Subject: Self-propelled submerged arc welding tractor on a loose track

We sell welding equipment by catalogue to girder shops, tank builders and small yards. They need a tractor that runs on a loose track beside a long joint and lays a submerged arc weld. We expect to sell 300 a year, each with one track section.

**The work.** The joint lies about 100 mm outside the track's edge, and needs 20 mm of correction each way during welding. Tip height must adjust from 20 to 100 mm above the plate. We weld butts, and fillets at 45 degrees on the plate that carries the track, with up to 25 degrees of drag. Flux hides the arc, so the operator must see where the wire is heading. He walks on the joint's side and wants the controls in reach.

**Rates.** Travel is 0.2 to 1.6 m/min, pulling 100 N of cable, with at least 1 m on one section. Wander on the track must stay within 1 mm either way. He pushes the tractor back by hand. Wire runs at 3 to 9 m/min, with 8 N m at the wire drive.

**What it takes.** Coils to AWS A5.17: 27 kg, 305 mm bore, 96 to 115 mm wide, 440 mm outside; mostly 4 mm wire, sometimes 2.4 to 4.8. Flux: 3.5 litres at least, up to 6 kg. The power source gives 600 A (1,100 A briefly) through two 95 mm² cables with M12 lugs, and 115 V AC, 450 W for control. No welding current may stray into the earth lead.

**Limits.** 1.1 m long, 1.0 m high, 70 kg empty, for light shop hoists. A track section: 15 kg. Flux dust gets everywhere.

Works cost should stay under $3,500. We machine, weld, cut and form sheet, paint and assemble; suppliers offer castings, mouldings, extrusions, forgings, gears, heat treatment and electronics.

**Design reasoning**

**1. What the tractor has to carry**

Empty it is budgeted at 54 kg. With 27 kg of wire and 6 kg of flux it weighs 87 kg, or 853 N. The wire and everything that touches it are live at up to 45 V, while the frame is earthed and the track lies on the work. The machine therefore has three electrical sides that must stay apart.

**2. Where a 27 kg coil can stand**

A 468 mm reel behind the rear wheels would make the machine about 1.2 m long, and break the 1.1 m limit. The reel therefore stands above the frame, with the middle of its coil 8 mm from the track's centreline. The spindle rises 6 degrees toward the operator, so a fresh coil leans back against the disc.

The control box sits on a mast above the reel and faces the operator. It also balances the head. The head, about 10 kg, hangs up to 150 mm outside its rail: 10 × 9.81 × 0.15 = 15 N m. The 4.6 kg supply unit alone, 298 mm inside that rail, gives 13 N m the other way.

The frame is a weldment of S235 tube: a 50 mm square spine and a 50 × 30 mm side beam. A cast frame would need a large pattern and large machining set-ups, which 300 a year hardly repay.

**3. A track that one person can lay**

Two 16 mm square tubes are stitch welded to a 3 mm web, 1,778 mm long. Eighteen 127 mm holes remove 18 × 12,668 mm² × 3 mm, or 5.4 kg. The section weighs about 12 kg; with a solid web it would weigh 17 kg and miss the limit. Turned pins align the next section.

The wheel flanges run inside the rails with 0.5 mm of clearance on each side. The front wheels are phenolic laminate throughout. The drive wheels have steel treads, knurled for grip, on laminate flanges that are also their hubs. No metal joins track and frame.

**4. Slow, steady travel and a free push back**

A bought 11 rpm, 10 N m worm gearmotor drives the axle through 22 and 44 teeth. With 104 mm wheels this gives 11.1 / 2 × π × 0.104 = 1.8 m/min, and 10 × 2 / 0.052 = 385 N before gear losses. Direct drive would run at 3.6 m/min, and 0.2 m/min would then be an eighteenth of full speed, too low for simple control.

The large gear runs free on the axle. A keyed dog with two pins enters the nearest of its twelve holes; shifting it 10 mm frees the wheels.

The C45 axle is weakest at the 19 mm circlip groove, 116 mm from the rail. With half the loaded weight on that wheel, 427 N × 116 mm / 673 mm³ = 74 MPa. Tripled by the groove's corner, this is 222 MPa, below yield. But the axle turns, so fatigue governs, and C45 endures only about 250 MPa in reversed bending, less for size and surface.

The front axle reaches 238 mm from the side beam to the far rail. A bare 20 mm bar would sag 0.6 mm under a quarter of the weight, so a gusset runs beneath it.

**5. Adjusting the head in flux dust**

Ball rails would need covers against the dust. Both slides are square steel tubes, ground to 25 mm, in aluminium guides with bronze gibs that take up wear. The hopper stands about 170 mm ahead of the cross slide and twists it with 8 × 9.81 × 0.17 = 13 N m. A square tube resists that without a key. Screws of 3 mm lead hold their setting.

One aluminium knuckle with two crossed, slit bores gives both tilts. At 45 degrees its upright position leaves the tip 95 mm above the plate at best. Hung downward, the knuckle lowers the head by 76 mm and the tip reaches 19 mm.

**6. Pushing 4 mm wire**

A 0.29 N m motor at 4,000 rpm drives a single-start worm and a 55-tooth bronze wheel. At about 50% efficiency this gives 0.29 × 55 × 0.5 = 8 N m. The 45 mm roll turns at 73 rpm and feeds 10.3 m/min. A spur train would need several stages and a brake; the worm should need neither.

The roll pushes with 8 / 0.0225 = 356 N. The spring's 460 N acts 78 mm from the arm's pivot and the idle roll 40 mm, so the wire is pinched with about 900 N. That needs a friction of 0.4, hence the knurled groove.

The gear case is sand cast in A356 with its wheel chamber. It needs 1.2 degrees of draft and 2.5 mm of stock on the motor pad. Die casting tools would not pay at this volume, and a solid block would lose much of its metal as chips.

**7. Keeping 600 A where it belongs**

Two 95 mm² cables carry 600 / 190 = 3.2 A/mm² to a slit brass block, which grips the copper nozzle all round. Laminate separates the live faceplate and roll from the gearbox, and the reel spindle from the frame. A nylon cover keeps tools and chips off the shunt's terminals, which stand only 11 mm above the earthed foot plate. A relay on the earth lead stops the weld once 10 A strays into it; against less, only the insulation guards.

**8. Flux that falls at every tilt**

A hopper on the head would tip with it at 45 degrees. It stands on the lift slider instead and rises with the head. The valve falls at 38 degrees to a 19 mm hose. For far tilts the hopper is raised by up to 160 mm. It holds 4.0 litres to the brim, with welded walls of 1.5 mm sheet. A pointer 75 mm ahead of the wire shows its line; it is drawn up before the head is tilted for drag.

**9. Control within the cost aim**

Speed is held on armature voltage, without encoders, and both motors use the same basic circuit. Each worm serves as the brake. At their current limits the motors take 90 × (3.1 + 1.0) = 369 W.

**Making**

- Frame, track, mast: sawn tube and laser-cut plate, welded, then powder coated with seats and rails masked.
- Hopper, boxes, guards: laser-cut sheet, folded or rolled.
- Axles, wheels, screws, round insulators: turned; keyways broached or milled.
- Gears: hobbed. Worm: 42CrMo4, induction hardened and polished. Rolls: hardened O1.
- Flux cone: spun stainless steel.
- Shunt cover: moulded in nylon.
- Bought: motors, bearings, seals, supply unit, meters, switches, shunt, lugs, hose, fasteners.

**Assembly and service**

1. Weld and coat the track, frame, hopper and boxes.
2. Slide the axle through gear and dog, and add the gearmotor. Fit the bearing blocks, and ream their dowel holes once the axle turns freely. Add the wheels.
3. Fit the slides and knuckle; set the gibs.
4. Press the worm's bearing into the case before the wheel goes in: its radius is 11 mm and the wheel leaves 9.4 mm. Fit the wheel shaft, worm, motor and cover, then the rolls, straightener and nozzle.
5. Hang the head; add hopper, boxes, reel and cables. The hopper clamp's knob goes in once the clamp is on its bracket, and the shunt's cover goes on once the lugs are tight. Tape the lug barrels outside the cover, and the joints between the tails and the power source's cables once these are bolted on.

Tips unscrew with spanners, and the gearbox is topped up through its vent hole.

**Check against the brief**

- Length and height: met, 975 mm with cable tails and 907 mm.
- Mass: the parts add up to about 60 kg and the cables to about 3 kg, above the 54 kg budget but under 70 kg; to be weighed. The extra 9 kg raises the drive axle's stress from 74 to 81 MPa, or 243 MPa at the groove's corner; its fatigue life must be worked out before release, and the axle made thicker if that is too short.
- Track: met, 12 kg and 1.21 m of travel.
- Joint position: met upright, 103 mm outside the track, 25 mm each way. Missed for 45-degree fillets: the tip then stands about 290 mm outside the track and the wire, at 45 degrees, meets the plate 20 mm beyond it, so the track must be laid about 310 mm from the joint. I must ask the buyer whether his customers' plates leave room for that.
- Tip height: met on nominal sizes only. At 45 degrees without drag the tip comes down to 19 mm; a nozzle 15 mm shorter would hold it 15 × cos 45° = 10.6 mm higher, at 30 mm, and miss the need. Upright it rises to 112 mm, or 101 mm with drag, whose pivot is 235 mm above the tip and 74 mm behind it: 112 + 235 − √(235² + 74²). The lower end has only 0.7 mm to spare and the upper 0.6 mm, less than a welded frame may be out, so the lift must get a few millimetres more travel each way. Upright, the flux cone meets the plate 10 mm before the lift reaches its lower end.
- Tilts: met, 50 degrees sideways and 30 of drag. Clamp grip and flux flow at full tilt are to be tested.
- Wander: about 0.5 mm each way from the flange clearance; to be tested on a laid track.
- Travel and wire speed: top speeds met, 1.8 and 10.3 m/min; the low ends are to be tested.
- Pull: to be tested. With wire and flux nearly gone I estimate 350 N on the drive wheels, so 100 N needs a friction of 0.29. Oily rails, at about 0.15, would give only 53 N: more weight on the drive wheels or a tread with more grip has to be worked out.
- Push back by hand: met, with the clutch out; its 10 mm stroke clears the pins, which enter the gear by 8.9 mm.
- Roll torque: 8 N m by calculation, with nothing to spare. If the worm gives less than 50%, its wheel needs more teeth, for which the wire speed leaves 14%. Worm efficiency and bronze wheel life are to be tested, and so is the worm's hold at rest, since at 50% efficiency it only just locks itself; if it creeps, the motor needs a brake.
- Coil and wire: met. The reel clamps 96 to 115 mm; other wire sizes need their own tip and a reset arm stop.
- Flux: volume met, 4.0 litres to the brim; 6 kg fits only at 1.5 kg per litre or more.
- Supply: 115 V met, 450 W not shown. At both current limits the motors and the 12 V rail take 369 + 12 = 381 W, so the supply unit must be at least 85% efficient, which its maker must confirm, or the limits must come down. Heating at 600 and 1,100 A is to be tested with the shunt's cover on.
- Stray current: insulated by design; to be tested with flux dust present.
- Flux dust: the ball bearings are sealed and the gibs take up wear, but the slides have no wipers; a wear test must show whether they need them.
- Seeing the wire's line: met by the pointer. When both tilts are used together, its arm must be turned on the flux cone to bring it back over the joint.
- Controls in reach: missed. The cross-seam handwheel is on the far side, because the lift post occupies the slide's near end. The knob of the lift lock also faces away from the operator; that of the hopper clamp faces him. The handwheel and the lift lock must move to where he can reach them from the joint's side, and the handwheel must be plastic like the lift's, as the live head can be tilted against it there. Room past the lift post has to be worked out, and so has a new place for the gib on which the lock bears.
- Cost: not costed; this must be done against the $3,500 before release. Worm brakes, shared circuits, tube and sheet serve it.

Still to be put right: the lifting eye stands 104 mm beyond the track's centreline, so the tractor hangs roughly 30 degrees head down and must be steadied by hand. The eye must move onto an arm over the reel, above the centre of mass as weighed; how far this bends the reel frame has to be worked out. The eye needs a proof test.

Also open: the feed suits constant-voltage sources only. I must ask the buyer whether his customers have these; others need a speed board that follows the arc voltage.

The model that follows does not yet have the eye, the cross-seam handwheel and the lift lock where they must go, and cannot be released until all three are moved, the other changes, sums and tests named above are done, and the buyer has answered about the plates and the power sources.

design.py (build123d, millimetres) builds the pieces and their assembly, and ends with product, the parts list, where each made piece names the folder of its shop programs. Its other words: bodies: what moves as one, the first standing still; joins: how the copies of a body hold; joints: a tree, each at 0 in the pose drawn; stops: copies that meet at the end of a range; couples: gears, screws, belts and cables; followers: pushed along until they touch; springs: their two ends; cables: drawn only; order: each copy with the way it comes from, and how far; show: about six seconds of the product at work; pushed: stays until it is moved on; carries: the load of its use; yearly: how many are made in a year; spec: the ratings, loads, sizes and flows of such a product; drives: what moves each axis; tools: tool points with their payload; tolerances: datums, sizes and fits that matter, by piece. Part 1 of 5:

FILE: design.py
"""Track-guided submerged arc welding tractor. X runs across the track, Y along it, Z up from the work."""

import functools
import re
from math import acos, atan2, cos, degrees, hypot, pi, radians, sin, sqrt, tan

from build123d import *


X, Y, Z = Vector(1, 0, 0), Vector(0, 1, 0), Vector(0, 0, 1)
SIDES = (-1, 1)
PITCH = {3: 0.5, 4: 0.7, 5: 0.8, 6: 1, 8: 1.25, 10: 1.5, 12: 1.75, 16: 2}
CLEAR = {3: 3.4, 4: 4.5, 5: 5.5, 6: 6.6, 8: 9, 10: 11, 12: 13}
PRESS, RUN = 0.04, 0.06  # interference and running clearance, both taken on the shaft
TIGHT = 0.02  # seats of bought pins and keys; those of bearings are M7, half as tight
K5 = 0.01  # a turning shaft in its bearing
BEARINGS = {6004: (20, 42, 12), 6002: (15, 32, 9), 608: (8, 22, 7), 625: (5, 16, 5)}
SEATS = {number: (outside - TIGHT / 2, width) for number, (_, outside, width) in BEARINGS.items()}
SHEET, LEAD_IN, CAST_STOCK, DRAFT = 1.5, 0.5, 2.5, tan(radians(1.2))

# Track
TRACK_LENGTH, TRACK_WIDTH, TRACK_Y, WEB = 1778, 332, -42, 3
TRACK_HOLE, TRACK_PITCH, TRACK_ROW, TRACK_HOLES = 127, 178, 65, 9
RAIL, RAIL_WALL = 16, 2
RAIL_X = (TRACK_WIDTH - RAIL) / 2

# Frame
BEAM, BEAM_WALL, BEAM_R, BEAM_Z = 50, 4, 6, 80
DECK, KEEL = BEAM_Z + BEAM / 2, BEAM_Z - BEAM / 2
SPINE_Y = (-176, 225)
SIDE_X, SIDE_W, SIDE_Y = 95, 30, (-250, 465)
SIDE_IN, SIDE_OUT = SIDE_X - SIDE_W / 2, SIDE_X + SIDE_W / 2
TIE_Y = (45, 125)
CABLE_D, CLEAT_BORE = 19, 18.6  # 95 mm2 welding cable H01N2-D over its sheath, and as the cleats squeeze it
CLEAT_L, CLEAT_W, CLEAT_T, CLEAT_PITCH, CLEAT_AT, TOW_Y = 58, 20, 13, 28, -208, -290
LEAD_D, LEAD_CLIP_AT, LEAD_CLIP_REACH, LEAD_CLIP_T = 8, (100, 195), 12, 1.2
SWEEP, SWEEP_WALL, SWEEP_Y, SWEEP_X, SWEEP_BOLT_X = 25, 3, -160, (-125, 20), (-108, -55)
MAST_D, MAST_WALL, MAST_Y, PLATE, THICK_PLATE = 40, 3, -180, 6, 8
MAST_FOOT = DECK + THICK_PLATE
SHUNT_X, SHUNT_Y, SHUNT_SPAN, SHUNT_BASE, SHUNT_H = 92, -236, 90, 11, 18
SHUNT_SCREWS = [(0, -20), (0, 20)]
HOOD_T, HOOD_L, HOOD_Y, HOOD_H, HOOD_SCREW = 2.5, 127, (-29.7, 27.2), 57, (3, -38)  # the shunt's cover
LUG_GUARD_Y, LUG_GUARD_T, LUG_GUARD_SLOT, LUG_GUARD_SCREWS = SHUNT_Y + 34, 12, 20, [(-9, 0), (9, 0)]

# Running gear
WHEEL_D, FLANGE_D, TREAD, FLANGE_W, WHEEL_W, WHEEL_HUB = 104, 116, 14, 20.5, 37, 28
WHEEL_X = TRACK_WIDTH / 2 - WHEEL_W
AXLE_D, AXLE_END, FRONT_END, AXLE_Y, FRONT_Y = 20, 16, 15, -100, 440
AXLE_Z = WEB + RAIL + WHEEL_D / 2
FLANGE_SCREW_R = 34
BLOCK_T, BLOCK_PASSAGE, BLOCK_SINK, BLOCK_SCREWS = 16, 35, 4.5, [(z, s * 33) for z in (-5, 22) for s in SIDES]
BLOCK_PINS, BLOCK_PIN_SEAT = [(8.5, s * 33) for s in SIDES], 5 - TIGHT
BLOCKS = [(-1, -BEAM / 2), (1, SIDE_OUT)]
SPUR_M, PINION_TEETH, GEAR_TEETH, SPUR_W, SPUR_X, BACKLASH = 2, 22, 44, 16, 61.6, 0.2
PINION_Z = AXLE_Z + SPUR_M * (PINION_TEETH + GEAR_TEETH) / 2
PINION_W, PINION_SET_Z, MOTOR_KEY_TOP = 24, 19.5, 7.5
CLIP_GROOVE, AXLE_SHIM = 1.3, 1  # the shim is picked to suit the welded frame
AXLE_CLIP_X = (-BEAM / 2 - BLOCK_T - AXLE_SHIM - CLIP_GROOVE, SIDE_OUT + BLOCK_T)
GEAR_CLIP_D = 18  # groove for a crescent ring H 20
DOG_X, DOG_W, DOG_PIN_R, DOG_NECK, CLUTCH_STROKE = 35, 25, 20, 32, 10
DOG_PIN_D, DOG_HOLES = 6, 12
DOG_KEY_X, WHEEL_KEY_X = 44, 143
FORK_X, FORK_T, FORK_PLAY, ROD_D, ROD_Y, ROD_Z, ROD_X = 41.2, 8, 0.2, 10, -10, 85, (-112, 95)
DETENT_BALL, DETENT_STROKE = 4.5, 1.5
MOTOR_PLATE_X, MOTOR_SCREWS = 84, [(a * 22, b * 24) for a in SIDES for b in SIDES]
GUARD_SPACER, GUARD_SCREWS = 25, [(-20, s * 37) for s in SIDES]  # their heads lie below the electrode cables

# Cross-seam slide and lift
RAM, RAM_STOCK, RAM_WALL, RAM_CORNER, RAM_PLAY = 25, 25.4, 2.2, 2, 0.04  # ram and post are ground from 1 inch tube
RAM_BORE = RAM_STOCK - 2 * RAM_WALL
GIB_T, GIB_L, GIB_ROOM, GIB_DIMPLE, GIB_SCREWS = 3, 56, 3.3, 1, [(a * 7, b * 21) for a in SIDES for b in SIDES]
SCREW_D, SCREW_LEAD, SCREW_JOURNAL, SCREW_COLLAR = 16, 3, 12, 4
NUT_HEAD, NUT_SPIGOT = 15, 12
CROSS_Y, CROSS_STROKE, CROSS_RAM_X = 250, 25, (-150, 33)
CROSS_COLLAR_X = CROSS_RAM_X[1] + NUT_HEAD + CROSS_STROKE
CROSS_THREAD = NUT_HEAD + NUT_SPIGOT + 2 * CROSS_STROKE
BUSH_FLANGE, GUIDE_BOLT_Y, GUIDE_REACH, GUIDE_SPIGOT = 3, (186, 210), 48, BEAM - 2 * BEAM_WALL - 0.4
CROSS_JOURNAL = SIDE_W + 2 * BUSH_FLANGE + 0.5
LIFT_X, LIFT_Y, LIFT_DOWN, LIFT_UP, POST_Z, CATCH_Z = -143, 225, 32, 82, (52, 359), 165
LIFT_COLLAR_Z = POST_Z[1] + NUT_HEAD + LIFT_DOWN
LIFT_THREAD = NUT_HEAD + NUT_SPIGOT + LIFT_DOWN + LIFT_UP
SLEEVE_D, SLEEVE_WALL, SLEEVE_SEAT, CAP_SPIGOT, CAP_FLANGE = 44, 4, 14, 13, 2
SLEEVE_TOP = LIFT_COLLAR_Z + SCREW_COLLAR + CAP_SPIGOT
LIFT_JOURNAL = CAP_SPIGOT + CAP_FLANGE + 0.3
SLIDER, SLIDER_NOSE, SLIDER_BACK, SLIDER_Z, LIFT_LOCK_Z, UNLOCKED = 50, 45, 29, (225, 297), 254, 180
BRACKET_SCREWS = [(s * 18.5, z) for z in (234, 272) for s in SIDES]
SLEEVE_FOOT, SLEEVE_BORE = SLIDER_Z[1] - SLEEVE_SEAT, SLEEVE_D + 0.3
SLEEVE_SCREW_Z, JACKET_T, KNOB_STUD = SLEEVE_FOOT + 7, 1, 30
HANDWHEEL_D, HANDWHEEL_HUB, HANDWHEEL_T, HANDWHEEL_PIN = 80, 12, 10, 6

# Tilts
PIVOT_D, PIVOT_SPIGOT, DRAG_Z, TILT_X, TILT_Z = 25, 20, 265, -245, 303
KNUCKLE, KNUCKLE_END, PINCH, SLIT = 40, 35, 24, 2
STUB_PIN = 10
DRAG_RANGE, TILT_RANGE, TILT_NOW = 30, 50, 4
STOP_D, STOP_LENGTH, STOP_FLAT_W, PINCH_WASHER = 6, 10, 8, 2

# Feed head, about the wire (x = y = 0) at the height of the side pivot
HEAD_Y, WIRE, ROLL_D, ROLL_W, ROLL_Z, IDLE_D = 299, 4, 45, 16, 54, 32
ROLL_X, IDLE_X = (ROLL_D + WIRE) / 2, -(IDLE_D + WIRE) / 2
FACE_Y, FACE_T, INSULATOR_T = 14, 10, 3
CASE_Y, CHAMBER_Y, CASE_BACK, COVER_T, COVER_PILOT = FACE_Y + FACE_T + INSULATOR_T, 48, 81, 10, 3.5
GASKET_T, CUP_D, CUP_H, CUP_FLOOR, CUP_SEAT = 0.5, 18, 12, 3, 3
COVER_Y = CASE_BACK + GASKET_T
FEED_END_PLAY = 0.2  # the wheel shim is picked to leave it with the cover tight
CHAMBER_D, MOTOR_X, MOTOR_D, MOTOR_LENGTH, MOTOR_TIE = 75, -28, 80, 88, 30
COVER_PILOT_D, SEAL_D = CHAMBER_D - 0.15, 26
WORM_M, WORM_TEETH, WORM_D, WORM_Y, WORM_WHEEL_W, THROAT_W = 1.25, 55, 21.25, 65, 10, 5.5
WORM_Z = ROLL_Z + (WORM_D + WORM_M * WORM_TEETH) / 2
WORM_ANGLE, WORM_BACKLASH = 3.4, 0.08  # lead angle; thinning of each tooth
WORM_X, WORM_HUB_X, WORM_PIN_X, WORM_BEARING_X = (8, 41), -17.5, -8, 57
ANVIL_WAY, END_CAP_D, END_CAP_T, CASE_END = 14, 16, 4, 71
MOTOR_SEAT_D, MOTOR_SPIGOT, MOTOR_SHAFT = 25, 3, 10
CASE = [(MOTOR_X, 138, 6), (MOTOR_X, 30, 12), (ROLL_X - 22, 8, 12), (ROLL_X - 22, -22, 14), (ROLL_X + 22, -22, 14), (ROLL_X + 22, 6, 12), (CASE_END, 26, 12), (CASE_END, 138, 24)]
COVER_SCREWS, COVER_VENT = [(4, 126), (52, 125), (-18, 38), (58, 26)], (ROLL_X, WORM_Z + 8)
FACE_SCREWS = [(54, 36), (54, 72), (22, 96)]  # the last lies under the inlet block
SHAFT_D, SHAFT_NOSE, ROLL_BORE, ROLL_FLANGE, ROLL_SHOULDER, ROLL_WASHER, HUB_KEY_Y = 15, 13, 28, 36, 13, 3, 3
ARM_Y, ARM_T, ARM_PIVOT_Z, TENSION_Z, PINCH_SPRING = -16, 10, 14, 92, 37
ARM_HEAD, ARM_STOP_Z, ARM_STOP_GAP, ARM_WASHER = (-40, -20), 104, 0.9, 5
INLET_X, INLET_Y, INLET_Z, INLET_SCREWS = (-13, 45), -27, (82, 124), [(18, 112), (36, 112)]
GUIDE_D, GUIDE_GAP, WIRE_WAY = 10, 14, 5.8
STRAIGHT_D, STRAIGHT_FLAT, STRAIGHT_TOP, STRAIGHT_SPIGOT, STRAIGHT_PLATE = 52, 22, 264, 14, 6
STRAIGHT_STROKE, FERRULE_Y = 6, 2.5  # the wire enters on the side that the top roller bends it to
CARRIERS, CARRIER_D, ROLLER_Y = [(-1, 166), (1, 202), (-1, 238)], 20, 10
ROLLER_PIN_D, TOP_PIN_OUT, PIN_SLOT = 5, 1.5, (7, 5.2)
PIN_SLOT_DEPTH = STRAIGHT_FLAT - ROLLER_Y + ROLLER_PIN_D / 2 + STRAIGHT_STROKE
STRAIGHT_SCREW_Z = (184, 220)
KNOB_Z, KNOB_DISH = CARRIERS[2][1], (42, 2)
NOZZLE_BLOCK_Y, NOZZLE_BLOCK_Z, NOZZLE_TOP, NOZZLE_END, TIP_Z = -16, (-70, -30), -42, -243, -273
NOZZLE_D, NOZZLE_SEAT, NOZZLE_SHANK, NOZZLE_SCREWS, LUG_X, LUG_Z = 22, 20, 16, [(15, -39), (15, -61)], 46, -50
NOZZLE_JAW_X, NOZZLE_PINCH, NOZZLE_FLATS, TIP_FLATS, SPANNER = -26, (-16, -56), 19, 13, 14
CONE_D, CONE_BODY_Z, CONE_LAP, CONE_END, CONE_WALL, CONE_SLEEVE = 50, (-203, -125), 12, -281, 1.2, 30
FLUX_Z, FLUX_ANGLE, SPIGOT_D, SPIGOT_WALL, SPIGOT_LENGTH, FLUX_MOUTH, CONE_SCREW_Z = -199, 42, 20, 1, 36, 19, -135
FLUX_INLET, HOSE_D, HOSE_LAP = 40, 24, 16
POINTER_Y, POINTER_D, POINTER_LENGTH, POINTER_RANGE, POINTER_RING, POINTER_ARM_W = 75, 5, 125, (-30, 70), 66, 16

# Hopper
HOPPER_X, HOPPER_Y, HOPPER_Z = -62, 333, 324
HOPPER_W, HOPPER_L, HOPPER_H, HOPPER_KNEE, THROAT, FLOOR_T = 142, 175, 218, 92, 50, 3
VALVE_ANGLE, VALVE_T, VALVE_W, VALVE_LENGTH, PLUG_AT, PLUG_D, LEVER_ANGLE = 52, 50, 50, 68, 39, 24, 25  # the flux falls at 38 degrees all the way
PORT_D, VALVE_SWING, VALVE_STOP_R, VALVE_STOP_ANGLE = 14, 85, 22, 27.1
PLUG_HEAD, LEVER_SHANK = 18, 11
VALVE_STOPS = [(VALVE_STOP_R * sin(a), -PLUG_AT - VALVE_STOP_R * cos(a)) for a in (radians(VALVE_ANGLE + LEVER_ANGLE + b) for b in (-VALVE_STOP_ANGLE, VALVE_SWING + VALVE_STOP_ANGLE))]
VALVE_SCREWS = [(4, -17), (4, 17)]
SCREEN_Z, SCREEN_SCREW_Z, HOPPER_SCREW = 165, 185, (126, 0, 101)
STEM_X, STEM_Y, STEM_D, STEM_WALL, HOPPER_RISE = -46, 430, 22, 2, 160
STEM_CLAMP_X, STEM_CLAMP_H, STEM_PINCH_Y, STEM_SINK, STEM_SCREWS = (HOPPER_X - PLATE - STEM_X, 16), 36, 22, 2.5, [(-23, -9), (-23, -27)]
BOOM_D, BOOM_Y, BOOM_Z, BOOM_END, BOOM_BEND, BOOM_CLAMP_X = 18, (394, 550), 364, -295, 40, -155
BOOM_X = HOPPER_X - 2 * PLATE - BOOM_D / 2

# Reel, about its axis: z toward the operator from the ring's face, x up
REEL_AT, REEL_RISE = (-70, -62, 369), 6
REEL_D, RING_BORE, BEAD_R, BEAD_D, RIM_D = 468, 298, 157, 10, 5
DIMPLE_R, DIMPLES, DIMPLE_START, DIMPLE_D, DIMPLE_H = 203, 12, 20, 10, 3
COIL_BORE, COIL_D, COIL_W = 305, 440, 115
RIB_SPAN, SPIDER_TRAVEL = 301, 19  # AWS A5.17 coils: bore 305 +-3, from 96 wide
SPIDER_T, SPIDER_Z, SPIDER_START, SPIDER_ARMS = 3, -70, 62, 4
DISC_Z = -SHEET - SPIDER_T - COIL_W
HUB_Z, HUB_D, HUB_THREAD, SPINDLE_D, REEL_BUSH_FLANGE = (-124, -52), 36, 30, 16, 2
REEL_FRAME_Z, REEL_FRAME_T, SPINDLE_SEAT_Z, SPINDLE_SCREW_R = -150, 8, -130, 33
BRAKE_Z, BRAKE_T, BRAKE_SPRING = HUB_Z[1] + REEL_BUSH_FLANGE, 3, 20
GUARD_R, GUARD_ARC, GUARD_TAIL, GUARD_LIP, GUARD_EDGE = 243, 68, 117, 62, -4
GUARD_T, GUARD_BEND, GUARD_TAB, GUARD_TAB_AT, GUARD_SCREW_R = 4, 5, 56, 32, 225
POST_AT, POST_D, POST_FLAT, POST_HOLE_Z, EYE_AT = (60, -286), 26, 10, -52, (204, 187)
EYE_BORE, EYE_BOSS, EYE_RIB = 36, 62, 25

MAST_X = REEL_AT[0] + (REEL_FRAME_T + MAST_D / 2 - REEL_FRAME_Z) / cos(radians(REEL_RISE)) - (REEL_AT[2] - MAST_FOOT) * tan(radians(REEL_RISE))  # at its foot

# Control box; the panel's x is up, about its middle
BOX_X, BOX_BACK, BOX_Y, BOX_Z, PANEL_LEAN = 49, 212, (-198, 24), (660, 903), 4
BOX_MID = sum(BOX_Z) / 2
BOX_LIP = (BOX_Z[1] - BOX_MID) * tan(radians(PANEL_LEAN))
PANEL_SCREWS = [(60, -40), (-28, -36)]
METER_AT, DIAL_AT = [(70, -24), (-44, -24)], [(62, -98), (-26, -98)]
BUTTON_AT, STOP_AT, TOGGLE_AT, BREAKER_AT = [(50, -166), (7, -166)], (-68, -166), (100, -166), (-86, -96)
SUPPLY_AT, SUPPLY_SCREWS = (140, -95), [(a * 26, b * 40) for a in SIDES for b in SIDES]
GLAND_X, GLAND_Y, EARTH_Y = 194, (-92, -64, -36, -8), -165
BOARD_L, BOARD_W, BOARD_T, BOARD_LIFT = 90, 70, 1.6, 8
BOARD_HOLES = [(a * (BOARD_L / 2 - 5), b * (BOARD_W / 2 - 5)) for a in SIDES for b in SIDES]
BOARD_Y, BOARD_Z = (-135, -45), 838
PORT_X, LOGIC_PORTS, SPEED_PORTS = 38, (-17, 0, 17), (-10, 10)  # sockets: power at -x, controls at +x
OUT_PORT, RUN_PORT, ENABLE_Y = (-22, 29), (22, 29), -18
TRAVEL_W, TRAVEL_H, TRAVEL_D, TRAVEL_PROUD, TRAVEL_UP = 53, 196, 180, 28, 6
TRAVEL_SCREWS = [(a * 85, z) for a in SIDES for z in (-92, -166)]
TRAVEL_DIAL, TRAVEL_TOGGLES = -36, (78, 46, 14)
TRAVEL_BOARD_AT, TRAVEL_PORT, TRAVEL_EARTH = (20, -115), (-52, -125), (-60, TRAVEL_W, -140)
GROMMET_D, PANEL_EARTH = 20, (-94, -36)
PROTECTOR_AT, PROTECTOR_SCREWS, PROTECTOR_EYE, PROTECTOR_H, SUPPLY_H = (196, -128), [(-7, 0), (7, 0)], 32, 44, 96
TOP_SCREWS, END_SCREWS = [(97, -46), (123, -46)], [(84, 669), (177, 669)]
SOCKET, SOCKET_WALL, SOCKET_X, SOCKET_Y, SOCKET_BOLT_Y = 20, 3, 106, (-214, -150), -206

STEEL, DC01, C45, ALU, BRASS, BRONZE, LAMINATE = "mild steel S235", "steel DC01", "steel C45", "aluminium 6061-T6", "brass C360", "phosphor bronze", "phenolic laminate"
S355, ALLOY = "structural steel S355", "alloy steel 42CrMo4"
BLACK, GREY, ZINC, DARK, BROWN = "#1d1e22 paint", "#55565c paint", "zinc steel", "blackened steel", "#9a5a48 plastic"

PIECES = {}  # the parts list
FEATURES = []  # the hole and turning table of the piece in hand


def listed(**entry):
    """Enters a piece in the parts list, and gives its solid its material and its table of features."""

    def enter(function):
        name = function.__name__.removeprefix("make_")
        PIECES[name.replace("_", " ").capitalize()] = row = dict(entry) if "bought" in entry else {"folder": name, **entry}

        @functools.cache
        def build():
            FEATURES.clear()
            part = function()
            part.label, part.material, part.features = name, entry.get("material"), list(FEATURES)
            if threads := [f["thread"] for f in FEATURES if "thread" in f]:
                row["threads"] = threads
            return part

        return build

    return enter


def made(material, finish, **more):
    return listed(material=material, finish=finish, **more)


def bought(name, material, finish, grams, **more):
    return listed(bought=name, material=material, finish=finish, grams=grams, **more)


def at(point, way=Z, across=None):
    """A place whose z points along way. On a lying axis x points up."""
    return Location(Plane(point, x_dir=across or (X if abs(way.Z) > 0.999 else Z - way * way.Z), z_dir=way))


def polar(r, angle):
    return r * cos(radians(angle)), r * sin(radians(angle))


def circle_of(r, count, start=0):
    return [polar(r, start + 360 * k / count) for k in range(count)]


def upright(y):
    return Plane.XZ.offset(-y)


def outline(points, plane=Plane.XY):
    """A sketch through corners (x, y) or (x, y, radius)."""
    with BuildSketch(plane) as s:
        Polygon(*[p[:2] for p in points], align=None)
        for x, y, r in (p for p in points if len(p) > 2):
            fillet(s.vertices().sort_by_distance((x, y, 0))[0], r)
    return s.sketch


def strip(points, t, r=None):
    """Corners of a sheet's section along its middle line, bent at an inner radius of r, or else of one thickness."""
    line, r = [Vector(p) for p in points], r or t
    ways = [(b - a).normalized() for a, b in zip(line, line[1:])]
    left, right = [], []
    for p, a, b in zip(line, ways[:1] + ways, ways + ways[-1:]):
        out, turn = Z.cross(a + b) * (t / 2 / (1 + a.dot(b))), a.cross(b).Z
        for side, q, inner in ((left, p + out, turn > 0), (right, p - out, turn < 0)):
            side.append((q.X, q.Y, r if inner else r + t) if abs(turn) > 1e-6 else (q.X, q.Y))
    return left + right[::-1]


def flange(middle, out, up, width, height, t=SHEET, r=SHEET):
    """A square bend and its leg. middle lies on the outer corner line; the bend starts r + t before it."""
    plane = Plane(middle, x_dir=out, z_dir=out.cross(up))
    extrude(outline(strip([(-r - 2 * t, t / 2), (-t / 2, t / 2), (-t / 2, height)], t, r), plane), width / 2, both=True)


def block(x, y, z, mode=Mode.ADD):
    with Locations((sum(x) / 2, sum(y) / 2, sum(z) / 2)):
        Box(x[1] - x[0], y[1] - y[0], z[1] - z[0], mode=mode)


def span(width, middle=0):
    return middle - width / 2, middle + width / 2


def boss(points, way, d, length, mode=Mode.ADD):
    with Locations(*[at(p, way) for p in points]):
        Cylinder(d / 2, length, align=(Align.CENTER, Align.CENTER, Align.MIN), mode=mode)


def cut_round(points, way, d, depth):
    """Round openings that are cut with the outline, or milled."""
    boss(points, way, d, depth, Mode.SUBTRACT)


def drill(points, way, d, depth, blind=False, **more):
    cut_round(points, way, d, depth)
    if blind:
        with Locations(*[at(Vector(p) + way * depth, way) for p in points]):
            Cone(d / 2, 0, 0.3 * d, align=(Align.CENTER, Align.CENTER, Align.MIN), mode=Mode.SUBTRACT)
    FEATURES.extend(dict(hole=d, at=tuple(Vector(p)), way=tuple(way), depth=depth, blind=blind, **more) for p in points)


def lead_in(points, way, d, size=LEAD_IN):
    with Locations(*[at(p, way) for p in points]):
        Cone(d / 2 + size, d / 2 - LEAD_IN, size + LEAD_IN, align=(Align.CENTER, Align.CENTER, Align.MIN), mode=Mode.SUBTRACT)


def ream(points, way, d, depth, blind=False):
    drill(points, way, d, depth, blind, ream=True)
    lead_in(points, way, d)


def seat(point, way, d, depth):
    """A bored seat with a flat shoulder."""
    cut_round([point], way, d, depth)
    lead_in([point], way, d)


def thread(start, way, d, length, male=True, pitch=None):
    FEATURES.append({"thread": {"male": male, "d": d, "pitch": pitch or PITCH[d], "from": list(Vector(start)), "to": list(Vector(start) + way * length)}})


def tap(points, way, d, depth, blind=True, pitch=None):
    pitch = pitch or PITCH[d]
    drill(points, way, round(d - pitch, 1), depth + 3 * pitch * blind, blind, tap=d, pitch=pitch, tap_depth=depth)
    cut_round(points, way, d, depth)
    for p in points:
        thread(p, way, d, depth, False, pitch)


def turned(start, steps, bore=0, grooves=(), edge=0.5):
    """A round body along z. Steps are (d, to z), or (d, to d, to z) for a taper; a bore is a diameter or such steps; grooves are (z, width, d)."""

    def side(rows):
        points, z = [], start
        for row in rows:
            points += [Vector(row[0] / 2, z), Vector(row[-2] / 2, z := row[-1])]
        return [p for k, p in enumerate(points) if not k or p != points[k - 1]]

    outer, inner = side(steps), side(bore if isinstance(bore, list) else [(bore, steps[-1][-1])])[::-1]
    loop, broken = outer + inner, []
    for a, p, b in zip(loop[-1:] + loop, loop, loop[1:] + loop):
        u, v = (p - a).normalized(), (b - p).normalized()
        size = min(edge, 0.4 * (p - a).length, 0.4 * (b - p).length)
        broken.append([p - u * size, p + v * size] if p.X > 0 and size > 0.1 and u.cross(v).Z > 0.99 else [p])
    outer, inner = ([(round(q.X, 4), round(q.Y, 4)) for corner in part for q in corner] for part in (broken[: len(outer)], broken[len(outer) :]))
    revolve(outline(outer + inner, Plane.XZ), Axis.Z)
    for z, width, d in grooves:
        revolve(outline([(d / 2, z), (4 * d, z), (4 * d, z + width), (d / 2, z + width)], Plane.XZ), Axis.Z, mode=Mode.SUBTRACT)
    FEATURES.append(dict(outer=outer, inner=inner[::-1], grooves=list(grooves)))


def square_tube(plane, w, h, wall, r, length):
    with BuildSketch(plane) as s:
        RectangleRounded(w, h, r)
        if r > wall:
            RectangleRounded(w - 2 * wall, h - 2 * wall, r - wall, mode=Mode.SUBTRACT)
        else:
            Rectangle(w - 2 * wall, h - 2 * wall, mode=Mode.SUBTRACT)
    extrude(s.sketch, length)
    FEATURES.append(dict(wall=wall, r=r))


KEY_DEPTH = {4: (2.5, 1.8), 5: (3, 2.3), 6: (3.5, 2.8)}  # DIN 6885: in the shaft, in the hub


def key_seat(d, z, width, length, side=1):
    floor = side * (d / 2 - KEY_DEPTH[width][0])
    with BuildSketch(Plane((floor, 0, z), x_dir=Z, z_dir=X * side)) as s:
        SlotOverall(length, width - TIGHT)
    extrude(s.sketch, width, mode=Mode.SUBTRACT)
    FEATURES.append(dict(key_seat=width - TIGHT, length=length, z=z, top=side * d / 2, floor=floor))


def flats(sides, height, z):
    """Flats on a round piece, at height from its axis toward y, between two z."""
    for s in sides:
        block(span(60), sorted((s * height, s * 30)), z, Mode.SUBTRACT)
        FEATURES.append(dict(flat_at=s * height, z=z))


def keyway(d, width):
    reach = d / 2 + KEY_DEPTH[width][1]
    block((0, reach), span(width), span(400), Mode.SUBTRACT)
    FEATURES.append(dict(keyway=width, to=reach))


def milled_keyway(d, width, start, depth):
    """A keyway in laminate, which an end mill leaves round at its back."""
    reach = d / 2 + width - KEY_DEPTH[width][0]
    block((0, reach), span(width), (start, start + depth), Mode.SUBTRACT)
    cut_round([(reach, 0, start)], Z, width, depth)
    FEATURES.append(dict(keyway=width, to=reach, depth=depth))


def gear_face(module, teeth, backlash=BACKLASH):
    """Involute teeth of 20 degrees, the first one on +x."""
    pitch = module * teeth / 2
    base, root, tip = pitch * cos(radians(20)), pitch - 1.25 * module, pitch + module
    unwound = lambda r: tan(acos(min(base / r, 1))) - acos(min(base / r, 1))
    half = lambda r: degrees((pi * module / 2 - backlash) / (2 * pitch) + unwound(pitch) - unwound(r))
    foot, edges = max(base, root), []
    for k in range(teeth):
        angle = 360 * k / teeth
        rise, fall = ([polar(r, angle + s * half(r)) for r in (foot, (foot + tip) / 2, tip)] for s in SIDES)
        edges += [Edge.make_three_point_arc(*rise), Edge.make_line(rise[2], fall[2]), Edge.make_three_point_arc(*fall[::-1])]
        after = angle + 360 / teeth - half(foot)
        gap = [fall[0], polar(root, angle + half(foot)), polar(root, after), polar(foot, after)]
        edges += [Edge.make_line(a, b) for a, b in zip(gap, gap[1:]) if a != b]
    return Face(Wire(edges))


# ---- Track


@made(STEEL, "#7f8ba3 paint")
def make_track_web():
    with BuildPart() as p:
        with BuildSketch():
            Rectangle(TRACK_WIDTH, TRACK_LENGTH)
            with Locations(*[(s * TRACK_ROW, s * TRACK_PITCH / 4) for s in SIDES]), GridLocations(0, TRACK_PITCH, 1, TRACK_HOLES):
                Circle(TRACK_HOLE / 2, mode=Mode.SUBTRACT)
        extrude(amount=WEB)
    return p.part


@made(STEEL, "steel")
def make_rail():
    with BuildPart() as p:
        square_tube(upright(TRACK_LENGTH / 2), RAIL, RAIL, RAIL_WALL, RAIL_WALL, TRACK_LENGTH)
    return p.part


@made(STEEL, "steel")
def make_joiner_pin():  # enters the rail of the next section
    with BuildPart() as p:
        turned(-30, [(11.7, 22), (11.7, 7, 30)])
    return p.part


# ---- Frame, MIG welded


@made(STEEL, BLACK)
def make_spine():
    with BuildPart() as p:
        square_tube(upright(SPINE_Y[1]), BEAM, BEAM, BEAM_WALL, BEAM_R, SPINE_Y[1] - SPINE_Y[0])
        drill([(-BEAM / 2, AXLE_Y, AXLE_Z - BEAM_Z + 1.5)], X, 25, BEAM)  # passes the axle with its key
        drill([(-BEAM / 2, ROD_Y, ROD_Z - BEAM_Z)], X, ROD_D + 0.2, BEAM)
        drill([(-BEAM / 2, y, 0) for y in GUIDE_BOLT_Y], X, CLEAR[8], BEAM)
        tap([(-BEAM / 2, AXLE_Y + y, AXLE_Z - BEAM_Z + z) for z, y in BLOCK_SCREWS], X, 4, BEAM_WALL, False)
        ream([(-BEAM / 2, AXLE_Y + y, AXLE_Z - BEAM_Z + z) for z, y in BLOCK_PINS], X, BLOCK_PIN_SEAT, BEAM_WALL)
        tap([(0, ROD_Y, BEAM / 2)], -Z, 8, BEAM_WALL, False)
    return p.part


@made(STEEL, BLACK)
def make_side_beam():
    with BuildPart() as p:
        square_tube(upright(SIDE_Y[1]), SIDE_W, BEAM, BEAM_WALL, BEAM_R, SIDE_Y[1] - SIDE_Y[0])
        drill([(-SIDE_W / 2, AXLE_Y, AXLE_Z - BEAM_Z)], X, AXLE_D + 1.5, SIDE_W)
        drill([(-SIDE_W / 2, FRONT_Y, AXLE_Z - BEAM_Z)], X, AXLE_D + 0.2, SIDE_W)
        drill([(-SIDE_W / 2, ROD_Y, ROD_Z - BEAM_Z)], X, ROD_D + 0.5, BEAM_WALL)
        ream([(-SIDE_W / 2, CROSS_Y, 0)], X, 18, SIDE_W)
        tap([(LEAD_CLIP_AT[0] - SIDE_X, LEAD_CLIP_AT[1], BEAM / 2)], -Z, 4, BEAM_WALL, False)
        ream([(SIDE_W / 2, AXLE_Y + y, AXLE_Z - BEAM_Z + z) for z, y in BLOCK_PINS], -X, BLOCK_PIN_SEAT, BEAM_WALL)
        tap([(SIDE_W / 2, AXLE_Y + y, AXLE_Z - BEAM_Z + z) for z, y in BLOCK_SCREWS], -X, 4, BEAM_WALL, False)
    return p.part


@made(STEEL, BLACK)
def make_tie():
    with BuildPart() as p:
        square_tube(Plane.YZ, BEAM, BEAM, BEAM_WALL, BEAM_R, SIDE_IN - BEAM / 2)
    return p.part


@made(LAMINATE, "#26221f plastic")
def make_cable_cleat():  # one half; a pair holds the electrode cables off the reel, another takes the pull of the supply cables
    with BuildPart() as p:
        block(span(CLEAT_L), span(CLEAT_W), (0, CLEAT_T))
        cut_round([(s * CLEAT_PITCH / 2, -CLEAT_W / 2, 0) for s in SIDES], Y, CLEAT_BORE, CLEAT_W)
        drill([(0, 0, 0)], Z, CLEAR[6], CLEAT_T)
    return p.part


@made(LAMINATE, BROWN)
def make_lug_guard():  # keys the electrode lugs against turning, and stands between them and the mast
    half, low, high = LUG_GUARD_SLOT / 2, *span(2 * LUG_RISE, SHUNT_BASE + SHUNT_H + LUG_PALM)
    with BuildPart() as p:
        slot = [(half, high + half, 2), (half, low - half, 8), (-half, low - half, 8), (-half, high, 2)]
        extrude(outline([(-half - 6, high, 2), (-half - 6, 0), (half + 6, 0), (half + 6, high + half, 2), *slot], upright(-LUG_GUARD_T / 2)), LUG_GUARD_T, Y)
        tap([(*q, 0) for q in LUG_GUARD_SCREWS], Z, 5, 9.5)
    return p.part


@made("PA6", "black plastic")
def make_shunt_cover():  # keeps tools and chips off the live terminals; the lugs and the ammeter's lead leave by its slots
    back, front = HOOD_Y
    with BuildPart() as p:
        block(span(HOOD_L), HOOD_Y, (0, HOOD_H))
        block(span(HOOD_L - 2 * HOOD_T), (back + HOOD_T, front - HOOD_T), (0, HOOD_H - HOOD_T), Mode.SUBTRACT)
        block(span(HOOD_L + 2), (back + HOOD_T, front + 1), (-1, SHUNT_BASE + 0.5), Mode.SUBTRACT)  # only the back wall passes the shunt's base
        for s, y in zip(SIDES, (front, back)):
            block(span(28, s * SHUNT_SPAN / 2), span(4 * HOOD_T, y), (-1, HOOD_H - HOOD_T), Mode.SUBTRACT)
        block(span(14, SHUNT_SPAN / 2 + 8), span(4 * HOOD_T, front), (-1, 40), Mode.SUBTRACT)
        block(span(18, HOOD_SCREW[0]), (HOOD_SCREW[1] - 8, back + HOOD_T), (0, HOOD_T))
        drill([(*HOOD_SCREW, HOOD_T)], -Z, CLEAR[4], HOOD_T)
    return p.part


@made(STEEL, BLACK)
def make_sweep_bar():
    with BuildPart() as p:
        square_tube(Plane.YZ.offset(SWEEP_X[0]), SWEEP, SWEEP, SWEEP_WALL, SWEEP_WALL, SWEEP_X[1] - SWEEP_X[0])
        drill([(x, -SWEEP / 2, 0) for x in SWEEP_BOLT_X], Y, CLEAR[6], SWEEP_WALL)
        drill([(x, SWEEP / 2, 0) for x in SWEEP_BOLT_X], -Y, 11, SWEEP_WALL)  # passes the bolt's head
    return p.part


@made("rubber NBR", "black rubber")
def make_sweep_blade():  # pushes spilt flux off the web
    with BuildPart() as p:
        extrude(outline([(SWEEP_X[0], 11, 3), (SWEEP_X[0], -36, 3), (-38, -36, 3), (-38, 11, 3)], upright(0)), 4, -Y)
        cut_round([(x, 0, 0) for x in SWEEP_BOLT_X], -Y, CLEAR[6], 4)
    return p.part


@made(STEEL, BLACK)
def make_foot_plate():
    with BuildPart() as p:
        tow = [(SIDE_IN, -266, 6), (SIDE_IN, TOW_Y - 32, 8), (SIDE_OUT, TOW_Y - 32, 8), (SIDE_OUT, -266, 6)]
        ear = [(54, LUG_GUARD_Y + 12, 4), (28, LUG_GUARD_Y + 12, 6), (28, LUG_GUARD_Y - 12, 6), (54, LUG_GUARD_Y - 12, 4)]
        extrude(outline([(54, -266, 8), *tow, (140, -266, 8), (140, -206, 8), (112, -206, 6), (112, -152, 8), (54, -152, 8), *ear]), THICK_PLATE, Z)
        drill([(SHUNT_X - SHUNT_SPAN / 2 + x, LUG_GUARD_Y + y, THICK_PLATE) for x, y in LUG_GUARD_SCREWS], -Z, CLEAR[5], THICK_PLATE)
        tap([(SIDE_X, TOW_Y, THICK_PLATE)], -Z, 6, THICK_PLATE, False)
        tap([(SHUNT_X + HOOD_SCREW[0], SHUNT_Y + HOOD_SCREW[1], THICK_PLATE)], -Z, 4, THICK_PLATE, False)
        cut_round([(MAST_X, MAST_Y, 0)], Z, 12, THICK_PLATE)
        tap([(SHUNT_X + x, SHUNT_Y + y, THICK_PLATE) for x, y in SHUNT_SCREWS], -Z, 5, THICK_PLATE, False)
    return p.part


@made(STEEL, BLACK)
def make_mast():  # leans with the reel, whose frame is welded along it
    length = (BOX_Z[0] - PLATE - MAST_FOOT) / cos(radians(REEL_RISE))
    with BuildPart() as p:
        with BuildSketch(Plane.XY.offset(-5)):
            Circle(MAST_D / 2)
            Circle(MAST_D / 2 - MAST_WALL, mode=Mode.SUBTRACT)
        extrude(amount=length + 10)
        for z, keep in ((0, Keep.TOP), (length, Keep.BOTTOM)):
            split(bisect_by=Plane((0, 0, z), z_dir=Z.rotate(Axis.Y, -REEL_RISE)), keep=keep)
    return p.part


@made(STEEL, BLACK)
def make_mast_plate():  # reaches under both ends of the control box
    with BuildPart() as p:
        extrude(outline([(100, -208, 10), (178, -208, 10), (178, BOX_Y[1], 10), (100, BOX_Y[1], 10)]), PLATE, Z)
        cut_round([(SUPPLY_AT[0], -14, 0)], Z, 48, PLATE)
        cut_round([(SUPPLY_AT[0] + x, SUPPLY_AT[1] + y, 0) for x, y in SUPPLY_SCREWS], Z, CLEAR[6], PLATE)
    return p.part


@made(STEEL, BLACK)
def make_accessory_socket():
    with BuildPart() as p:
        square_tube(upright(SOCKET_Y[1]), SOCKET, SOCKET, SOCKET_WALL, SOCKET_WALL, SOCKET_Y[1] - SOCKET_Y[0])
        tap([(SOCKET / 2, SOCKET_BOLT_Y, 0)], -X, 6, SOCKET_WALL, False)
    return p.part


REEL = at(REEL_AT, Vector(-cos(radians(REEL_RISE)), 0, sin(radians(REEL_RISE))))
HEAD = Location((TILT_X, HEAD_Y, TILT_Z), (0, TILT_NOW, 0)) * Location((-ROLL_X, 0, 0))
PANEL = at((BOX_X + 2, 0, BOX_MID), Vector(-cos(radians(PANEL_LEAN)), 0, -sin(radians(PANEL_LEAN))))
TRAVEL = PANEL * Location((TRAVEL_UP, BOX_Y[1], TRAVEL_PROUD))
HOPPER = Location((HOPPER_X, HOPPER_Y, HOPPER_Z))
THROAT_AT = HOPPER * Location((THROAT / 2, THROAT / 2, -FLOOR_T))
VALVE = THROAT_AT * Rot(0, VALVE_ANGLE, 0)
STEM = Location((STEM_X, STEM_Y, HOPPER_Z - FLOOR_T))


def spot(frame, *point):
    """A point of a sub-assembly in the product's coordinates."""
    return (frame * Location(point)).position


def heading(frame, way):
    return spot(frame, *way) - frame.position


def guard_screws():
    """Where the reel guard's two tabs are screwed."""
    tabs = ((0, GUARD_TAIL - GUARD_TAB_AT), (-GUARD_ARC, -GUARD_TAB_AT))
    return [tuple(Vector(GUARD_SCREW_R, y + s * 16).rotate(Axis.Z, angle))[:2] for angle, y in tabs for s in SIDES]


def on_deck(z):
    """The reel's x at which its plane z meets the top of the frame."""
    return (DECK - spot(REEL, 0, 0, z).Z) / cos(radians(REEL_RISE))


@made(S355, BLACK)
def make_reel_frame():  # carries spindle, guard and conduit post, and ends in the lifting eye
    foot = on_deck(REEL_FRAME_Z - REEL_FRAME_T)
    (eye_x, eye_y), (post_x, post_y) = EYE_AT, POST_AT
    with BuildPart() as p:
        leg = [(-18, eye_y - 16, 15), (foot, eye_y - 16), (foot, eye_y + 16), (eye_x - 110, eye_y + 16, 30), (eye_x - 70, eye_y + 35, 30)]
        eye = [(eye_x + 36, eye_y + 35, 34), (eye_x + 36, 56, 8), (eye_x + 8, 56, 8), (eye_x + 8, eye_y - 35, 10), (eye_x - 70, eye_y - 35, 30), (eye_x - 110, eye_y - 16, 30), (18, eye_y - 16, 15)]
        arm = [(18, 70, 20), (48, 40, 20), (48, -160, 30), (88, -205, 20), (post_x + 18, post_y - 16, 12)]
        arm += [(post_x - 22, post_y - 16, 12), (-22, -140, 40), (-22, -66, 20), (-48, -40, 20), (-48, 40, 20), (-18, 70, 20)]
        extrude(outline(leg + eye + arm), REEL_FRAME_T, -Z)
        extrude(outline([(-2, -60, 12), (-2, -136, 12), (12, -176, 6), (28, -176, 6), (28, -60, 12)]), REEL_FRAME_T, -Z, mode=Mode.SUBTRACT)
        cut_round([(0, 0, 0)], -Z, 44, REEL_FRAME_T)
        cut_round([(*EYE_AT, 0)], -Z, EYE_BORE, REEL_FRAME_T)
        cut_round([(*q, 0) for q in [POST_AT, *circle_of(SPINDLE_SCREW_R, 4, 45)]], -Z, CLEAR[8], REEL_FRAME_T)
        tap([(*q, 0) for q in [*guard_screws(), (CLEAT_AT, eye_y)]], -Z, 6, REEL_FRAME_T, False)
    return p.part


@made(S355, BLACK)
def make_eye_boss():  # the tractor hangs head down from the eye, and is steadied by hand as it lands
    with BuildPart() as p:
        ring(EYE_BORE, EYE_BOSS, THICK_PLATE)
    return p.part


@made(S355, BLACK)
def make_eye_rib():  # makes a tee of the leg under the eye, good for five times the loaded tractor
    back, top = REEL_FRAME_Z - REEL_FRAME_T, EYE_AT[0] - EYE_BOSS / 2
    edge = back - EYE_RIB
    with BuildPart() as p:
        extrude(outline([(on_deck(back), back), (top, back), (top, back - THICK_PLATE), (top - 80, edge, 60), (on_deck(edge), edge)], upright(EYE_AT[1] - THICK_PLATE / 2)), THICK_PLATE, Y)
    return p.part


@made(STEEL, BLACK)
def make_motor_plate():
    with BuildPart() as p:
        extrude(outline([(DECK - PINION_Z, -45), (34, -45, 6), (34, 45, 6), (DECK - PINION_Z, 45)]), PLATE, Z)
        cut_round([(0, 0, 0)], Z, 24.3, PLATE)
        drill([(*q, 0) for q in MOTOR_SCREWS], Z, CLEAR[5], PLATE)
        tap([(*q, 0) for q in GUARD_SCREWS], Z, 4, PLATE, False)
    return p.part


# ---- Travel drive


@made(ALU, "aluminium")
def make_bearing_block():  # seat for a 6004 bearing
    with BuildPart() as p:
        block(span(60), span(84), (0, BLOCK_T))
        seat((0, 0, BLOCK_T), -Z, *SEATS[6004])
        cut_round([(0, 0, 0)], Z, BLOCK_PASSAGE, BLOCK_T)
        drill([(*q, BLOCK_T) for q in BLOCK_SCREWS], -Z, CLEAR[4], BLOCK_T)
        drill([(*q, BLOCK_T) for q in BLOCK_SCREWS], -Z, 8, BLOCK_SINK, flat=True)
        ream([(*q, BLOCK_T) for q in BLOCK_PINS], -Z, BLOCK_PIN_SEAT, BLOCK_T)
    return p.part


@made(C45, "steel")
def make_drive_axle():
    end = TRACK_WIDTH / 2 - 0.5
    with BuildPart() as p:
        grooves = [*[(x, CLIP_GROOVE, 19) for x in AXLE_CLIP_X], (DOG_X + DOG_W, CLIP_GROOVE, GEAR_CLIP_D)]  # DIN 471 and crescent ring H 20
        turned(-end, [(AXLE_END - 0.04, -WHEEL_X), (AXLE_D - 0.1, AXLE_CLIP_X[0]), (AXLE_D + K5, WHEEL_X), (AXLE_END - 0.04, end)], grooves=grooves)  # the far bearing slides freely up to its seat
        for s in SIDES:
            tap([(0, 0, s * end)], Z * -s, 6, 13)
            key_seat(AXLE_END, s * WHEEL_KEY_X, 5, 20)
        key_seat(AXLE_D, DOG_KEY_X, 6, 25)
    return p.part


@made(C45, "#b9b496 paint")
def make_drive_wheel():  # the tread is knurled to grip the rail
    with BuildPart() as p:
        turned(FLANGE_W, [(84, WHEEL_W - TREAD), (WHEEL_D, WHEEL_W)], WHEEL_HUB, edge=1)
        tap([(*q, FLANGE_W) for q in circle_of(FLANGE_SCREW_R, 3)], Z, 5, 10)
    return p.part


@made(LAMINATE, BROWN)
def make_guide_flange():  # also the hub of its wheel, so that no welding current passes from the track to the frame
    with BuildPart() as p:
        turned(0, [(FLANGE_D, FLANGE_W), (WHEEL_HUB - RUN, WHEEL_W)], AXLE_END)
        milled_keyway(AXLE_END, 5, 0, 24.5)
        drill([(*q, 0) for q in circle_of(FLANGE_SCREW_R, 3)], Z, CLEAR[5], FLANGE_W)
        drill([(*q, 0) for q in circle_of(FLANGE_SCREW_R, 3)], Z, 10, 8, flat=True)
    return p.part


@made("cast iron", "cast iron")
def make_axle_gear():  # runs free on the axle until the dog's pins enter it
    with BuildPart() as p:
        turned(0, [(SPUR_M * (GEAR_TEETH + 2), SPUR_W), (32, SIDE_IN - SPUR_X - 0.4)], AXLE_D + 0.1, edge=0)
        extrude(gear_face(SPUR_M, GEAR_TEETH), 2 * SPUR_W, Z, mode=Mode.INTERSECT)
        holes, d, sink = [(*q, 0) for q in circle_of(DOG_PIN_R, DOG_HOLES)], DOG_PIN_D + 0.5, 10
        drill(holes, Z, d, SPUR_W, countersink=sink)
        lead_in(holes, Z, d, (sink - d) / 2)
    return p.part


@made(C45, "steel")
def make_pinion():  # slides on the motor's shaft; a set screw bears on the key
    with BuildPart() as p:
        turned(0, [(SPUR_M * (PINION_TEETH + 2), SPUR_W), (23, PINION_W)], 12, edge=0)
        extrude(gear_face(SPUR_M, PINION_TEETH), PINION_W, Z, mode=Mode.INTERSECT)
        keyway(12, 4)
        tap([(11.5, 0, PINION_SET_Z)], -X, 4, 4, False)
    return p.part


@made(ALLOY, "steel")
def make_clutch_dog():
    with BuildPart() as p:
        turned(0, [(52, DOG_W)], AXLE_D + 0.1, grooves=[(FORK_X - DOG_X - FORK_PLAY, FORK_T + 2 * FORK_PLAY, DOG_NECK)])
        keyway(AXLE_D, 6)
        ream([(0, s * DOG_PIN_R, DOG_W) for s in SIDES], -Z, DOG_PIN_D, 11)
    return p.part


@made(ALLOY, "steel")
def make_dog_pin():  # its nose finds the nearest countersink of the gear
    d = DOG_PIN_D + TIGHT
    with BuildPart() as p:
        turned(0, [(d, 18), (d, 2, 20)], edge=0.3)
    return p.part


@made(STEEL, ZINC)
def make_clutch_fork():
    reach, jaw = hypot(ROD_Y - AXLE_Y, ROD_Z - AXLE_Z), DOG_NECK / 2 + 0.5
    with BuildPart() as p:
        half = [(-13, -13, 6), (20, -13), (reach - 25, -27), (reach + 8, -27, 3), (reach + 8, -jaw, 2), (reach - jaw, -jaw, 16)]
        extrude(outline(half + [(x, -y, *r) for x, y, *r in half[::-1]]), FORK_T, Z)
        drill([(0, 0, 0)], Z, ROD_D + 0.1, FORK_T)
        tap([(0, -13, FORK_T / 2)], Y, 4, 9, False)
    return p.part


@made("stainless steel 303", "stainless steel")
def make_clutch_rod():
    with BuildPart() as p:
        turned(ROD_X[0] - 14, [(8, ROD_X[0]), (ROD_D, ROD_X[1])], grooves=[(ROD_X[0] - 2.5, 2.5, 6.2), *[(x - 1.5, 3, 8) for x in (0, CLUTCH_STROKE)]])  # two detent grooves
        thread((0, 0, ROD_X[0] - 14), Z, 8, 11.5)
    return p.part


@made(DC01, BLACK)
def make_drive_guard():
    low, top, half, deep = -36, 38, 50, 21
    with BuildPart() as p:
        block((low, top - 2 * SHEET), span(2 * half - 4 * SHEET), (0, SHEET))
        flange((top, 0, 0), X, Z, 2 * half - 4 * SHEET, deep)
        for s in SIDES:
            flange(((low + top) / 2 - SHEET, s * half, 0), Y * s, Z, top - low - 2 * SHEET, deep)
        cut_round([(*q, 0) for q in GUARD_SCREWS], Z, CLEAR[4], SHEET)
    return p.part


@made(S355, BLACK)
def make_front_axle():  # welded into both walls of the side beam
    end = TRACK_WIDTH / 2 + 0.2
    with BuildPart() as p:
        turned(-end, [(FRONT_END, -WHEEL_X), (AXLE_D, WHEEL_X), (FRONT_END, end)])
        for s in SIDES:
            tap([(0, 0, s * end)], Z * -s, 6, 13)
    return p.part


@made(STEEL, BLACK)
def make_axle_gusset():  # carries the front axle's long side from under the side beam
    top, tip, low = AXLE_Z - AXLE_D / 2, 12 - WHEEL_X, KEEL - 17
    with BuildPart() as p:
        extrude(outline([(tip, top), (SIDE_IN, top), (SIDE_IN, KEEL, 2), (SIDE_OUT - BEAM_R, KEEL), (SIDE_OUT - BEAM_R, low, 6), (SIDE_IN - 20, low, 60), (tip, top - 8)], upright(-PLATE / 2)), PLATE, Y)
    return p.part


@made(LAMINATE, BROWN)
def make_guide_wheel():  # insulates the frame from the track; seats for two 6002 bearings
    _, outside, width = BEARINGS[6002]
    with BuildPart() as p:
        turned(0, [(FLANGE_D, FLANGE_W), (WHEEL_D, WHEEL_W)], [(outside - PRESS, width), (27, WHEEL_W - width), (outside - PRESS, WHEEL_W)])
    return p.part


# ---- Cross-seam slide and lift

CROSS_WAY, LIFT_WAY = at((-BEAM / 4, 0, 0), X, Y), Location((0, 0, LIFT_LOCK_Z - DRAG_Z))


def gibbed_way(place, back):
    """The way of a slide along the z of place. Its gib and gib screws lie toward x, under a face at back."""
    with Locations(place):
        block((-RAM / 2, RAM / 2 + GIB_ROOM), span(RAM), span(200), Mode.SUBTRACT)
    tap([spot(place, back, *q) for q in GIB_SCREWS], heading(place, -X), 5, back - RAM / 2 - GIB_ROOM, False)


def ground_tube(plane, length):
    square_tube(plane, RAM_STOCK, RAM_STOCK, RAM_WALL, RAM_CORNER, length)
    with Locations(plane.location):
        block(span(RAM - RAM_PLAY), span(RAM - RAM_PLAY), (0, length), Mode.INTERSECT)


@made(BRONZE, "bronze")
def make_gib():  # four screws stand in its dimples, and take up play, twist and wear
    with BuildPart() as p:
        block((RAM / 2, RAM / 2 + GIB_T), span(RAM - 1), span(GIB_L))
        drill([(RAM / 2 + GIB_T, *q) for q in GIB_SCREWS], -X, 5.1, GIB_DIMPLE, flat=True)
    return p.part

@made(ALU, GREY)
def make_cross_guide():
    with BuildPart() as p:
        block((-BEAM, BEAM / 2), span(BEAM), span(BEAM))
        with BuildSketch(upright(-BEAM / 2)):
            RectangleRounded(GUIDE_SPIGOT, GUIDE_SPIGOT, BEAM_WALL)
        extrude(amount=GUIDE_REACH)
        gibbed_way(CROSS_WAY, BEAM / 2)
        tap([CROSS_WAY.position + Z * (BEAM / 2)], -Z, 6, (BEAM - RAM) / 2, False)  # grease nipple
        drill([(-BEAM, GIB_ROOM / 2, 0)], X, RAM - 0.5, 1.5 * BEAM, pilot=True)
        drill([(BEAM_WALL - BEAM / 2, y - CROSS_Y, 0) for y in GUIDE_BOLT_Y], X, 8.2, BEAM - 2 * BEAM_WALL)
    return p.part


@made(STEEL, DARK)
def make_cross_ram():
    with BuildPart() as p:
        ground_tube(Plane.YZ, CROSS_RAM_X[1] - CROSS_RAM_X[0])
    return p.part


@made(STEEL, DARK)
def make_lift_post():
    with BuildPart() as p:
        ground_tube(Plane.XY, POST_Z[1] - POST_Z[0])
        drill([(0, -RAM / 2, CATCH_Z - POST_Z[0])], Y, CLEAR[8], RAM)  # its bolt catches the slider when the lift screw is undone
    return p.part


@made(BRONZE, "bronze")
def make_slide_nut():  # silver brazed into its tube
    with BuildPart() as p:
        turned(-NUT_SPIGOT, [(RAM_BORE - 0.3, 0), (RAM - 0.5, NUT_HEAD)])
        tap([(0, 0, NUT_HEAD)], -Z, SCREW_D, NUT_HEAD + NUT_SPIGOT, False, SCREW_LEAD)
    return p.part


def slide_screw(threaded, journal):
    hub = SCREW_COLLAR + journal
    with BuildPart() as p:
        turned(-threaded, [(SCREW_D, 0), (24, SCREW_COLLAR), (SCREW_JOURNAL - RUN, hub + HANDWHEEL_HUB + HANDWHEEL_T + 4)], grooves=[(-6, 6, 12)])
        thread((0, 0, -threaded), Z, SCREW_D, threaded - 6, pitch=SCREW_LEAD)
        tap([(0, 0, -threaded)], Z, 6, 13)
        drill([(SCREW_JOURNAL / 2, 0, hub + HANDWHEEL_PIN)], -X, 4, SCREW_JOURNAL)
    return p.part


@made(C45, "steel")
def make_cross_screw():
    return slide_screw(CROSS_THREAD, CROSS_JOURNAL)


@made(C45, "steel")
def make_lift_screw():
    return slide_screw(LIFT_THREAD, LIFT_JOURNAL)


@made("acetal (POM)", "#c4c2c0 plastic")
def make_handwheel():  # an insulator: the live straightener can be tilted against it
    with BuildPart() as p:
        turned(0, [(28, HANDWHEEL_HUB), (HANDWHEEL_D, HANDWHEEL_HUB + HANDWHEEL_T)], SCREW_JOURNAL, edge=1)
        drill([(14, 0, HANDWHEEL_PIN)], -X, 4, 28)
    return p.part


@made(ALU, "#96948c paint")
def make_lift_slider():
    low, top = (z - DRAG_Z for z in SLIDER_Z)
    with BuildPart() as p:
        block((-SLIDER_NOSE, SLIDER_BACK), span(SLIDER), (low, top))
        seat((0, 0, top), -Z, SLEEVE_BORE, SLEEVE_SEAT)
        gibbed_way(LIFT_WAY, SLIDER_BACK)
        drill([(GIB_ROOM / 2, 0, low)], Z, RAM - 0.5, top - low - SLEEVE_SEAT, pilot=True)
        ream([(-SLIDER_NOSE, 0, 0)], X, PIVOT_SPIGOT, 22, True)
        drill([(STUB_PIN - SLIDER_NOSE, -SLIDER / 2, 0)], Y, 6, SLIDER)
        for s in SIDES:
            drill([(0, s * SLIDER / 2, SLEEVE_SCREW_Z - DRAG_Z)], Y * -s, CLEAR[4], 5)
        tap([(SLIDER_BACK, y, z - DRAG_Z) for y, z in BRACKET_SCREWS], -X, 6, 16)
        tap([spot(LIFT_WAY, SLIDER_BACK, 0, 0)], -X, 6, SLIDER_BACK - RAM / 2 - GIB_ROOM, False)  # the lock bears on the gib
    return p.part


@made(STEEL, GREY)
def make_lift_sleeve():
    with BuildPart() as p:
        with BuildSketch():
            Circle(SLEEVE_D / 2)
            Circle(SLEEVE_D / 2 - SLEEVE_WALL, mode=Mode.SUBTRACT)
        extrude(amount=SLEEVE_TOP - SLEEVE_FOOT)
        for s in SIDES:
            tap([(0, s * SLEEVE_D / 2, SLEEVE_SCREW_Z - SLEEVE_FOOT)], Y * -s, 4, SLEEVE_WALL + 0.3, False)
    return p.part


@made(BRASS, "brass")
def make_lift_cap():  # thrust and journal bearing of the lift screw, silver brazed into the sleeve
    with BuildPart() as p:
        turned(-CAP_SPIGOT, [(SLEEVE_D - 2 * SLEEVE_WALL - 0.3, 0), (SLEEVE_D, CAP_FLANGE)], SCREW_JOURNAL)
    return p.part


# ---- Tilts


def stop_height(angle):
    """Height of a pivot's flat that meets the chamfered tip of its stop screw at angle, either way."""
    tip, a = KNUCKLE / 2 - STOP_LENGTH, radians(angle + 0.2)
    return min((tip + back * STOP_D) * cos(a) - out * STOP_D * sin(a) for back, out in ((0, 0.4), (0.1, 0.5)))


@made(C45, ZINC)
def make_drag_stub():
    collar = LIFT_X - SLIDER_NOSE - TILT_X - KNUCKLE / 2
    end = collar + KNUCKLE + 0.2
    with BuildPart() as p:
        turned(-20, [(PIVOT_SPIGOT + PRESS, 0), (32, collar), (PIVOT_D - RUN, end), (12, end + 18)], grooves=[(end, 3.5, 9.5)])
        thread((0, 0, end + 18), -Z, 12, 14.5)
        flats(SIDES, stop_height(DRAG_RANGE), span(STOP_FLAT_W, collar + KNUCKLE / 2))  # the second serves when the knuckle hangs downward
        drill([(0, -PIVOT_SPIGOT / 2 - 0.1, -STUB_PIN)], Y, 6, PIVOT_SPIGOT + 0.2)
    return p.part
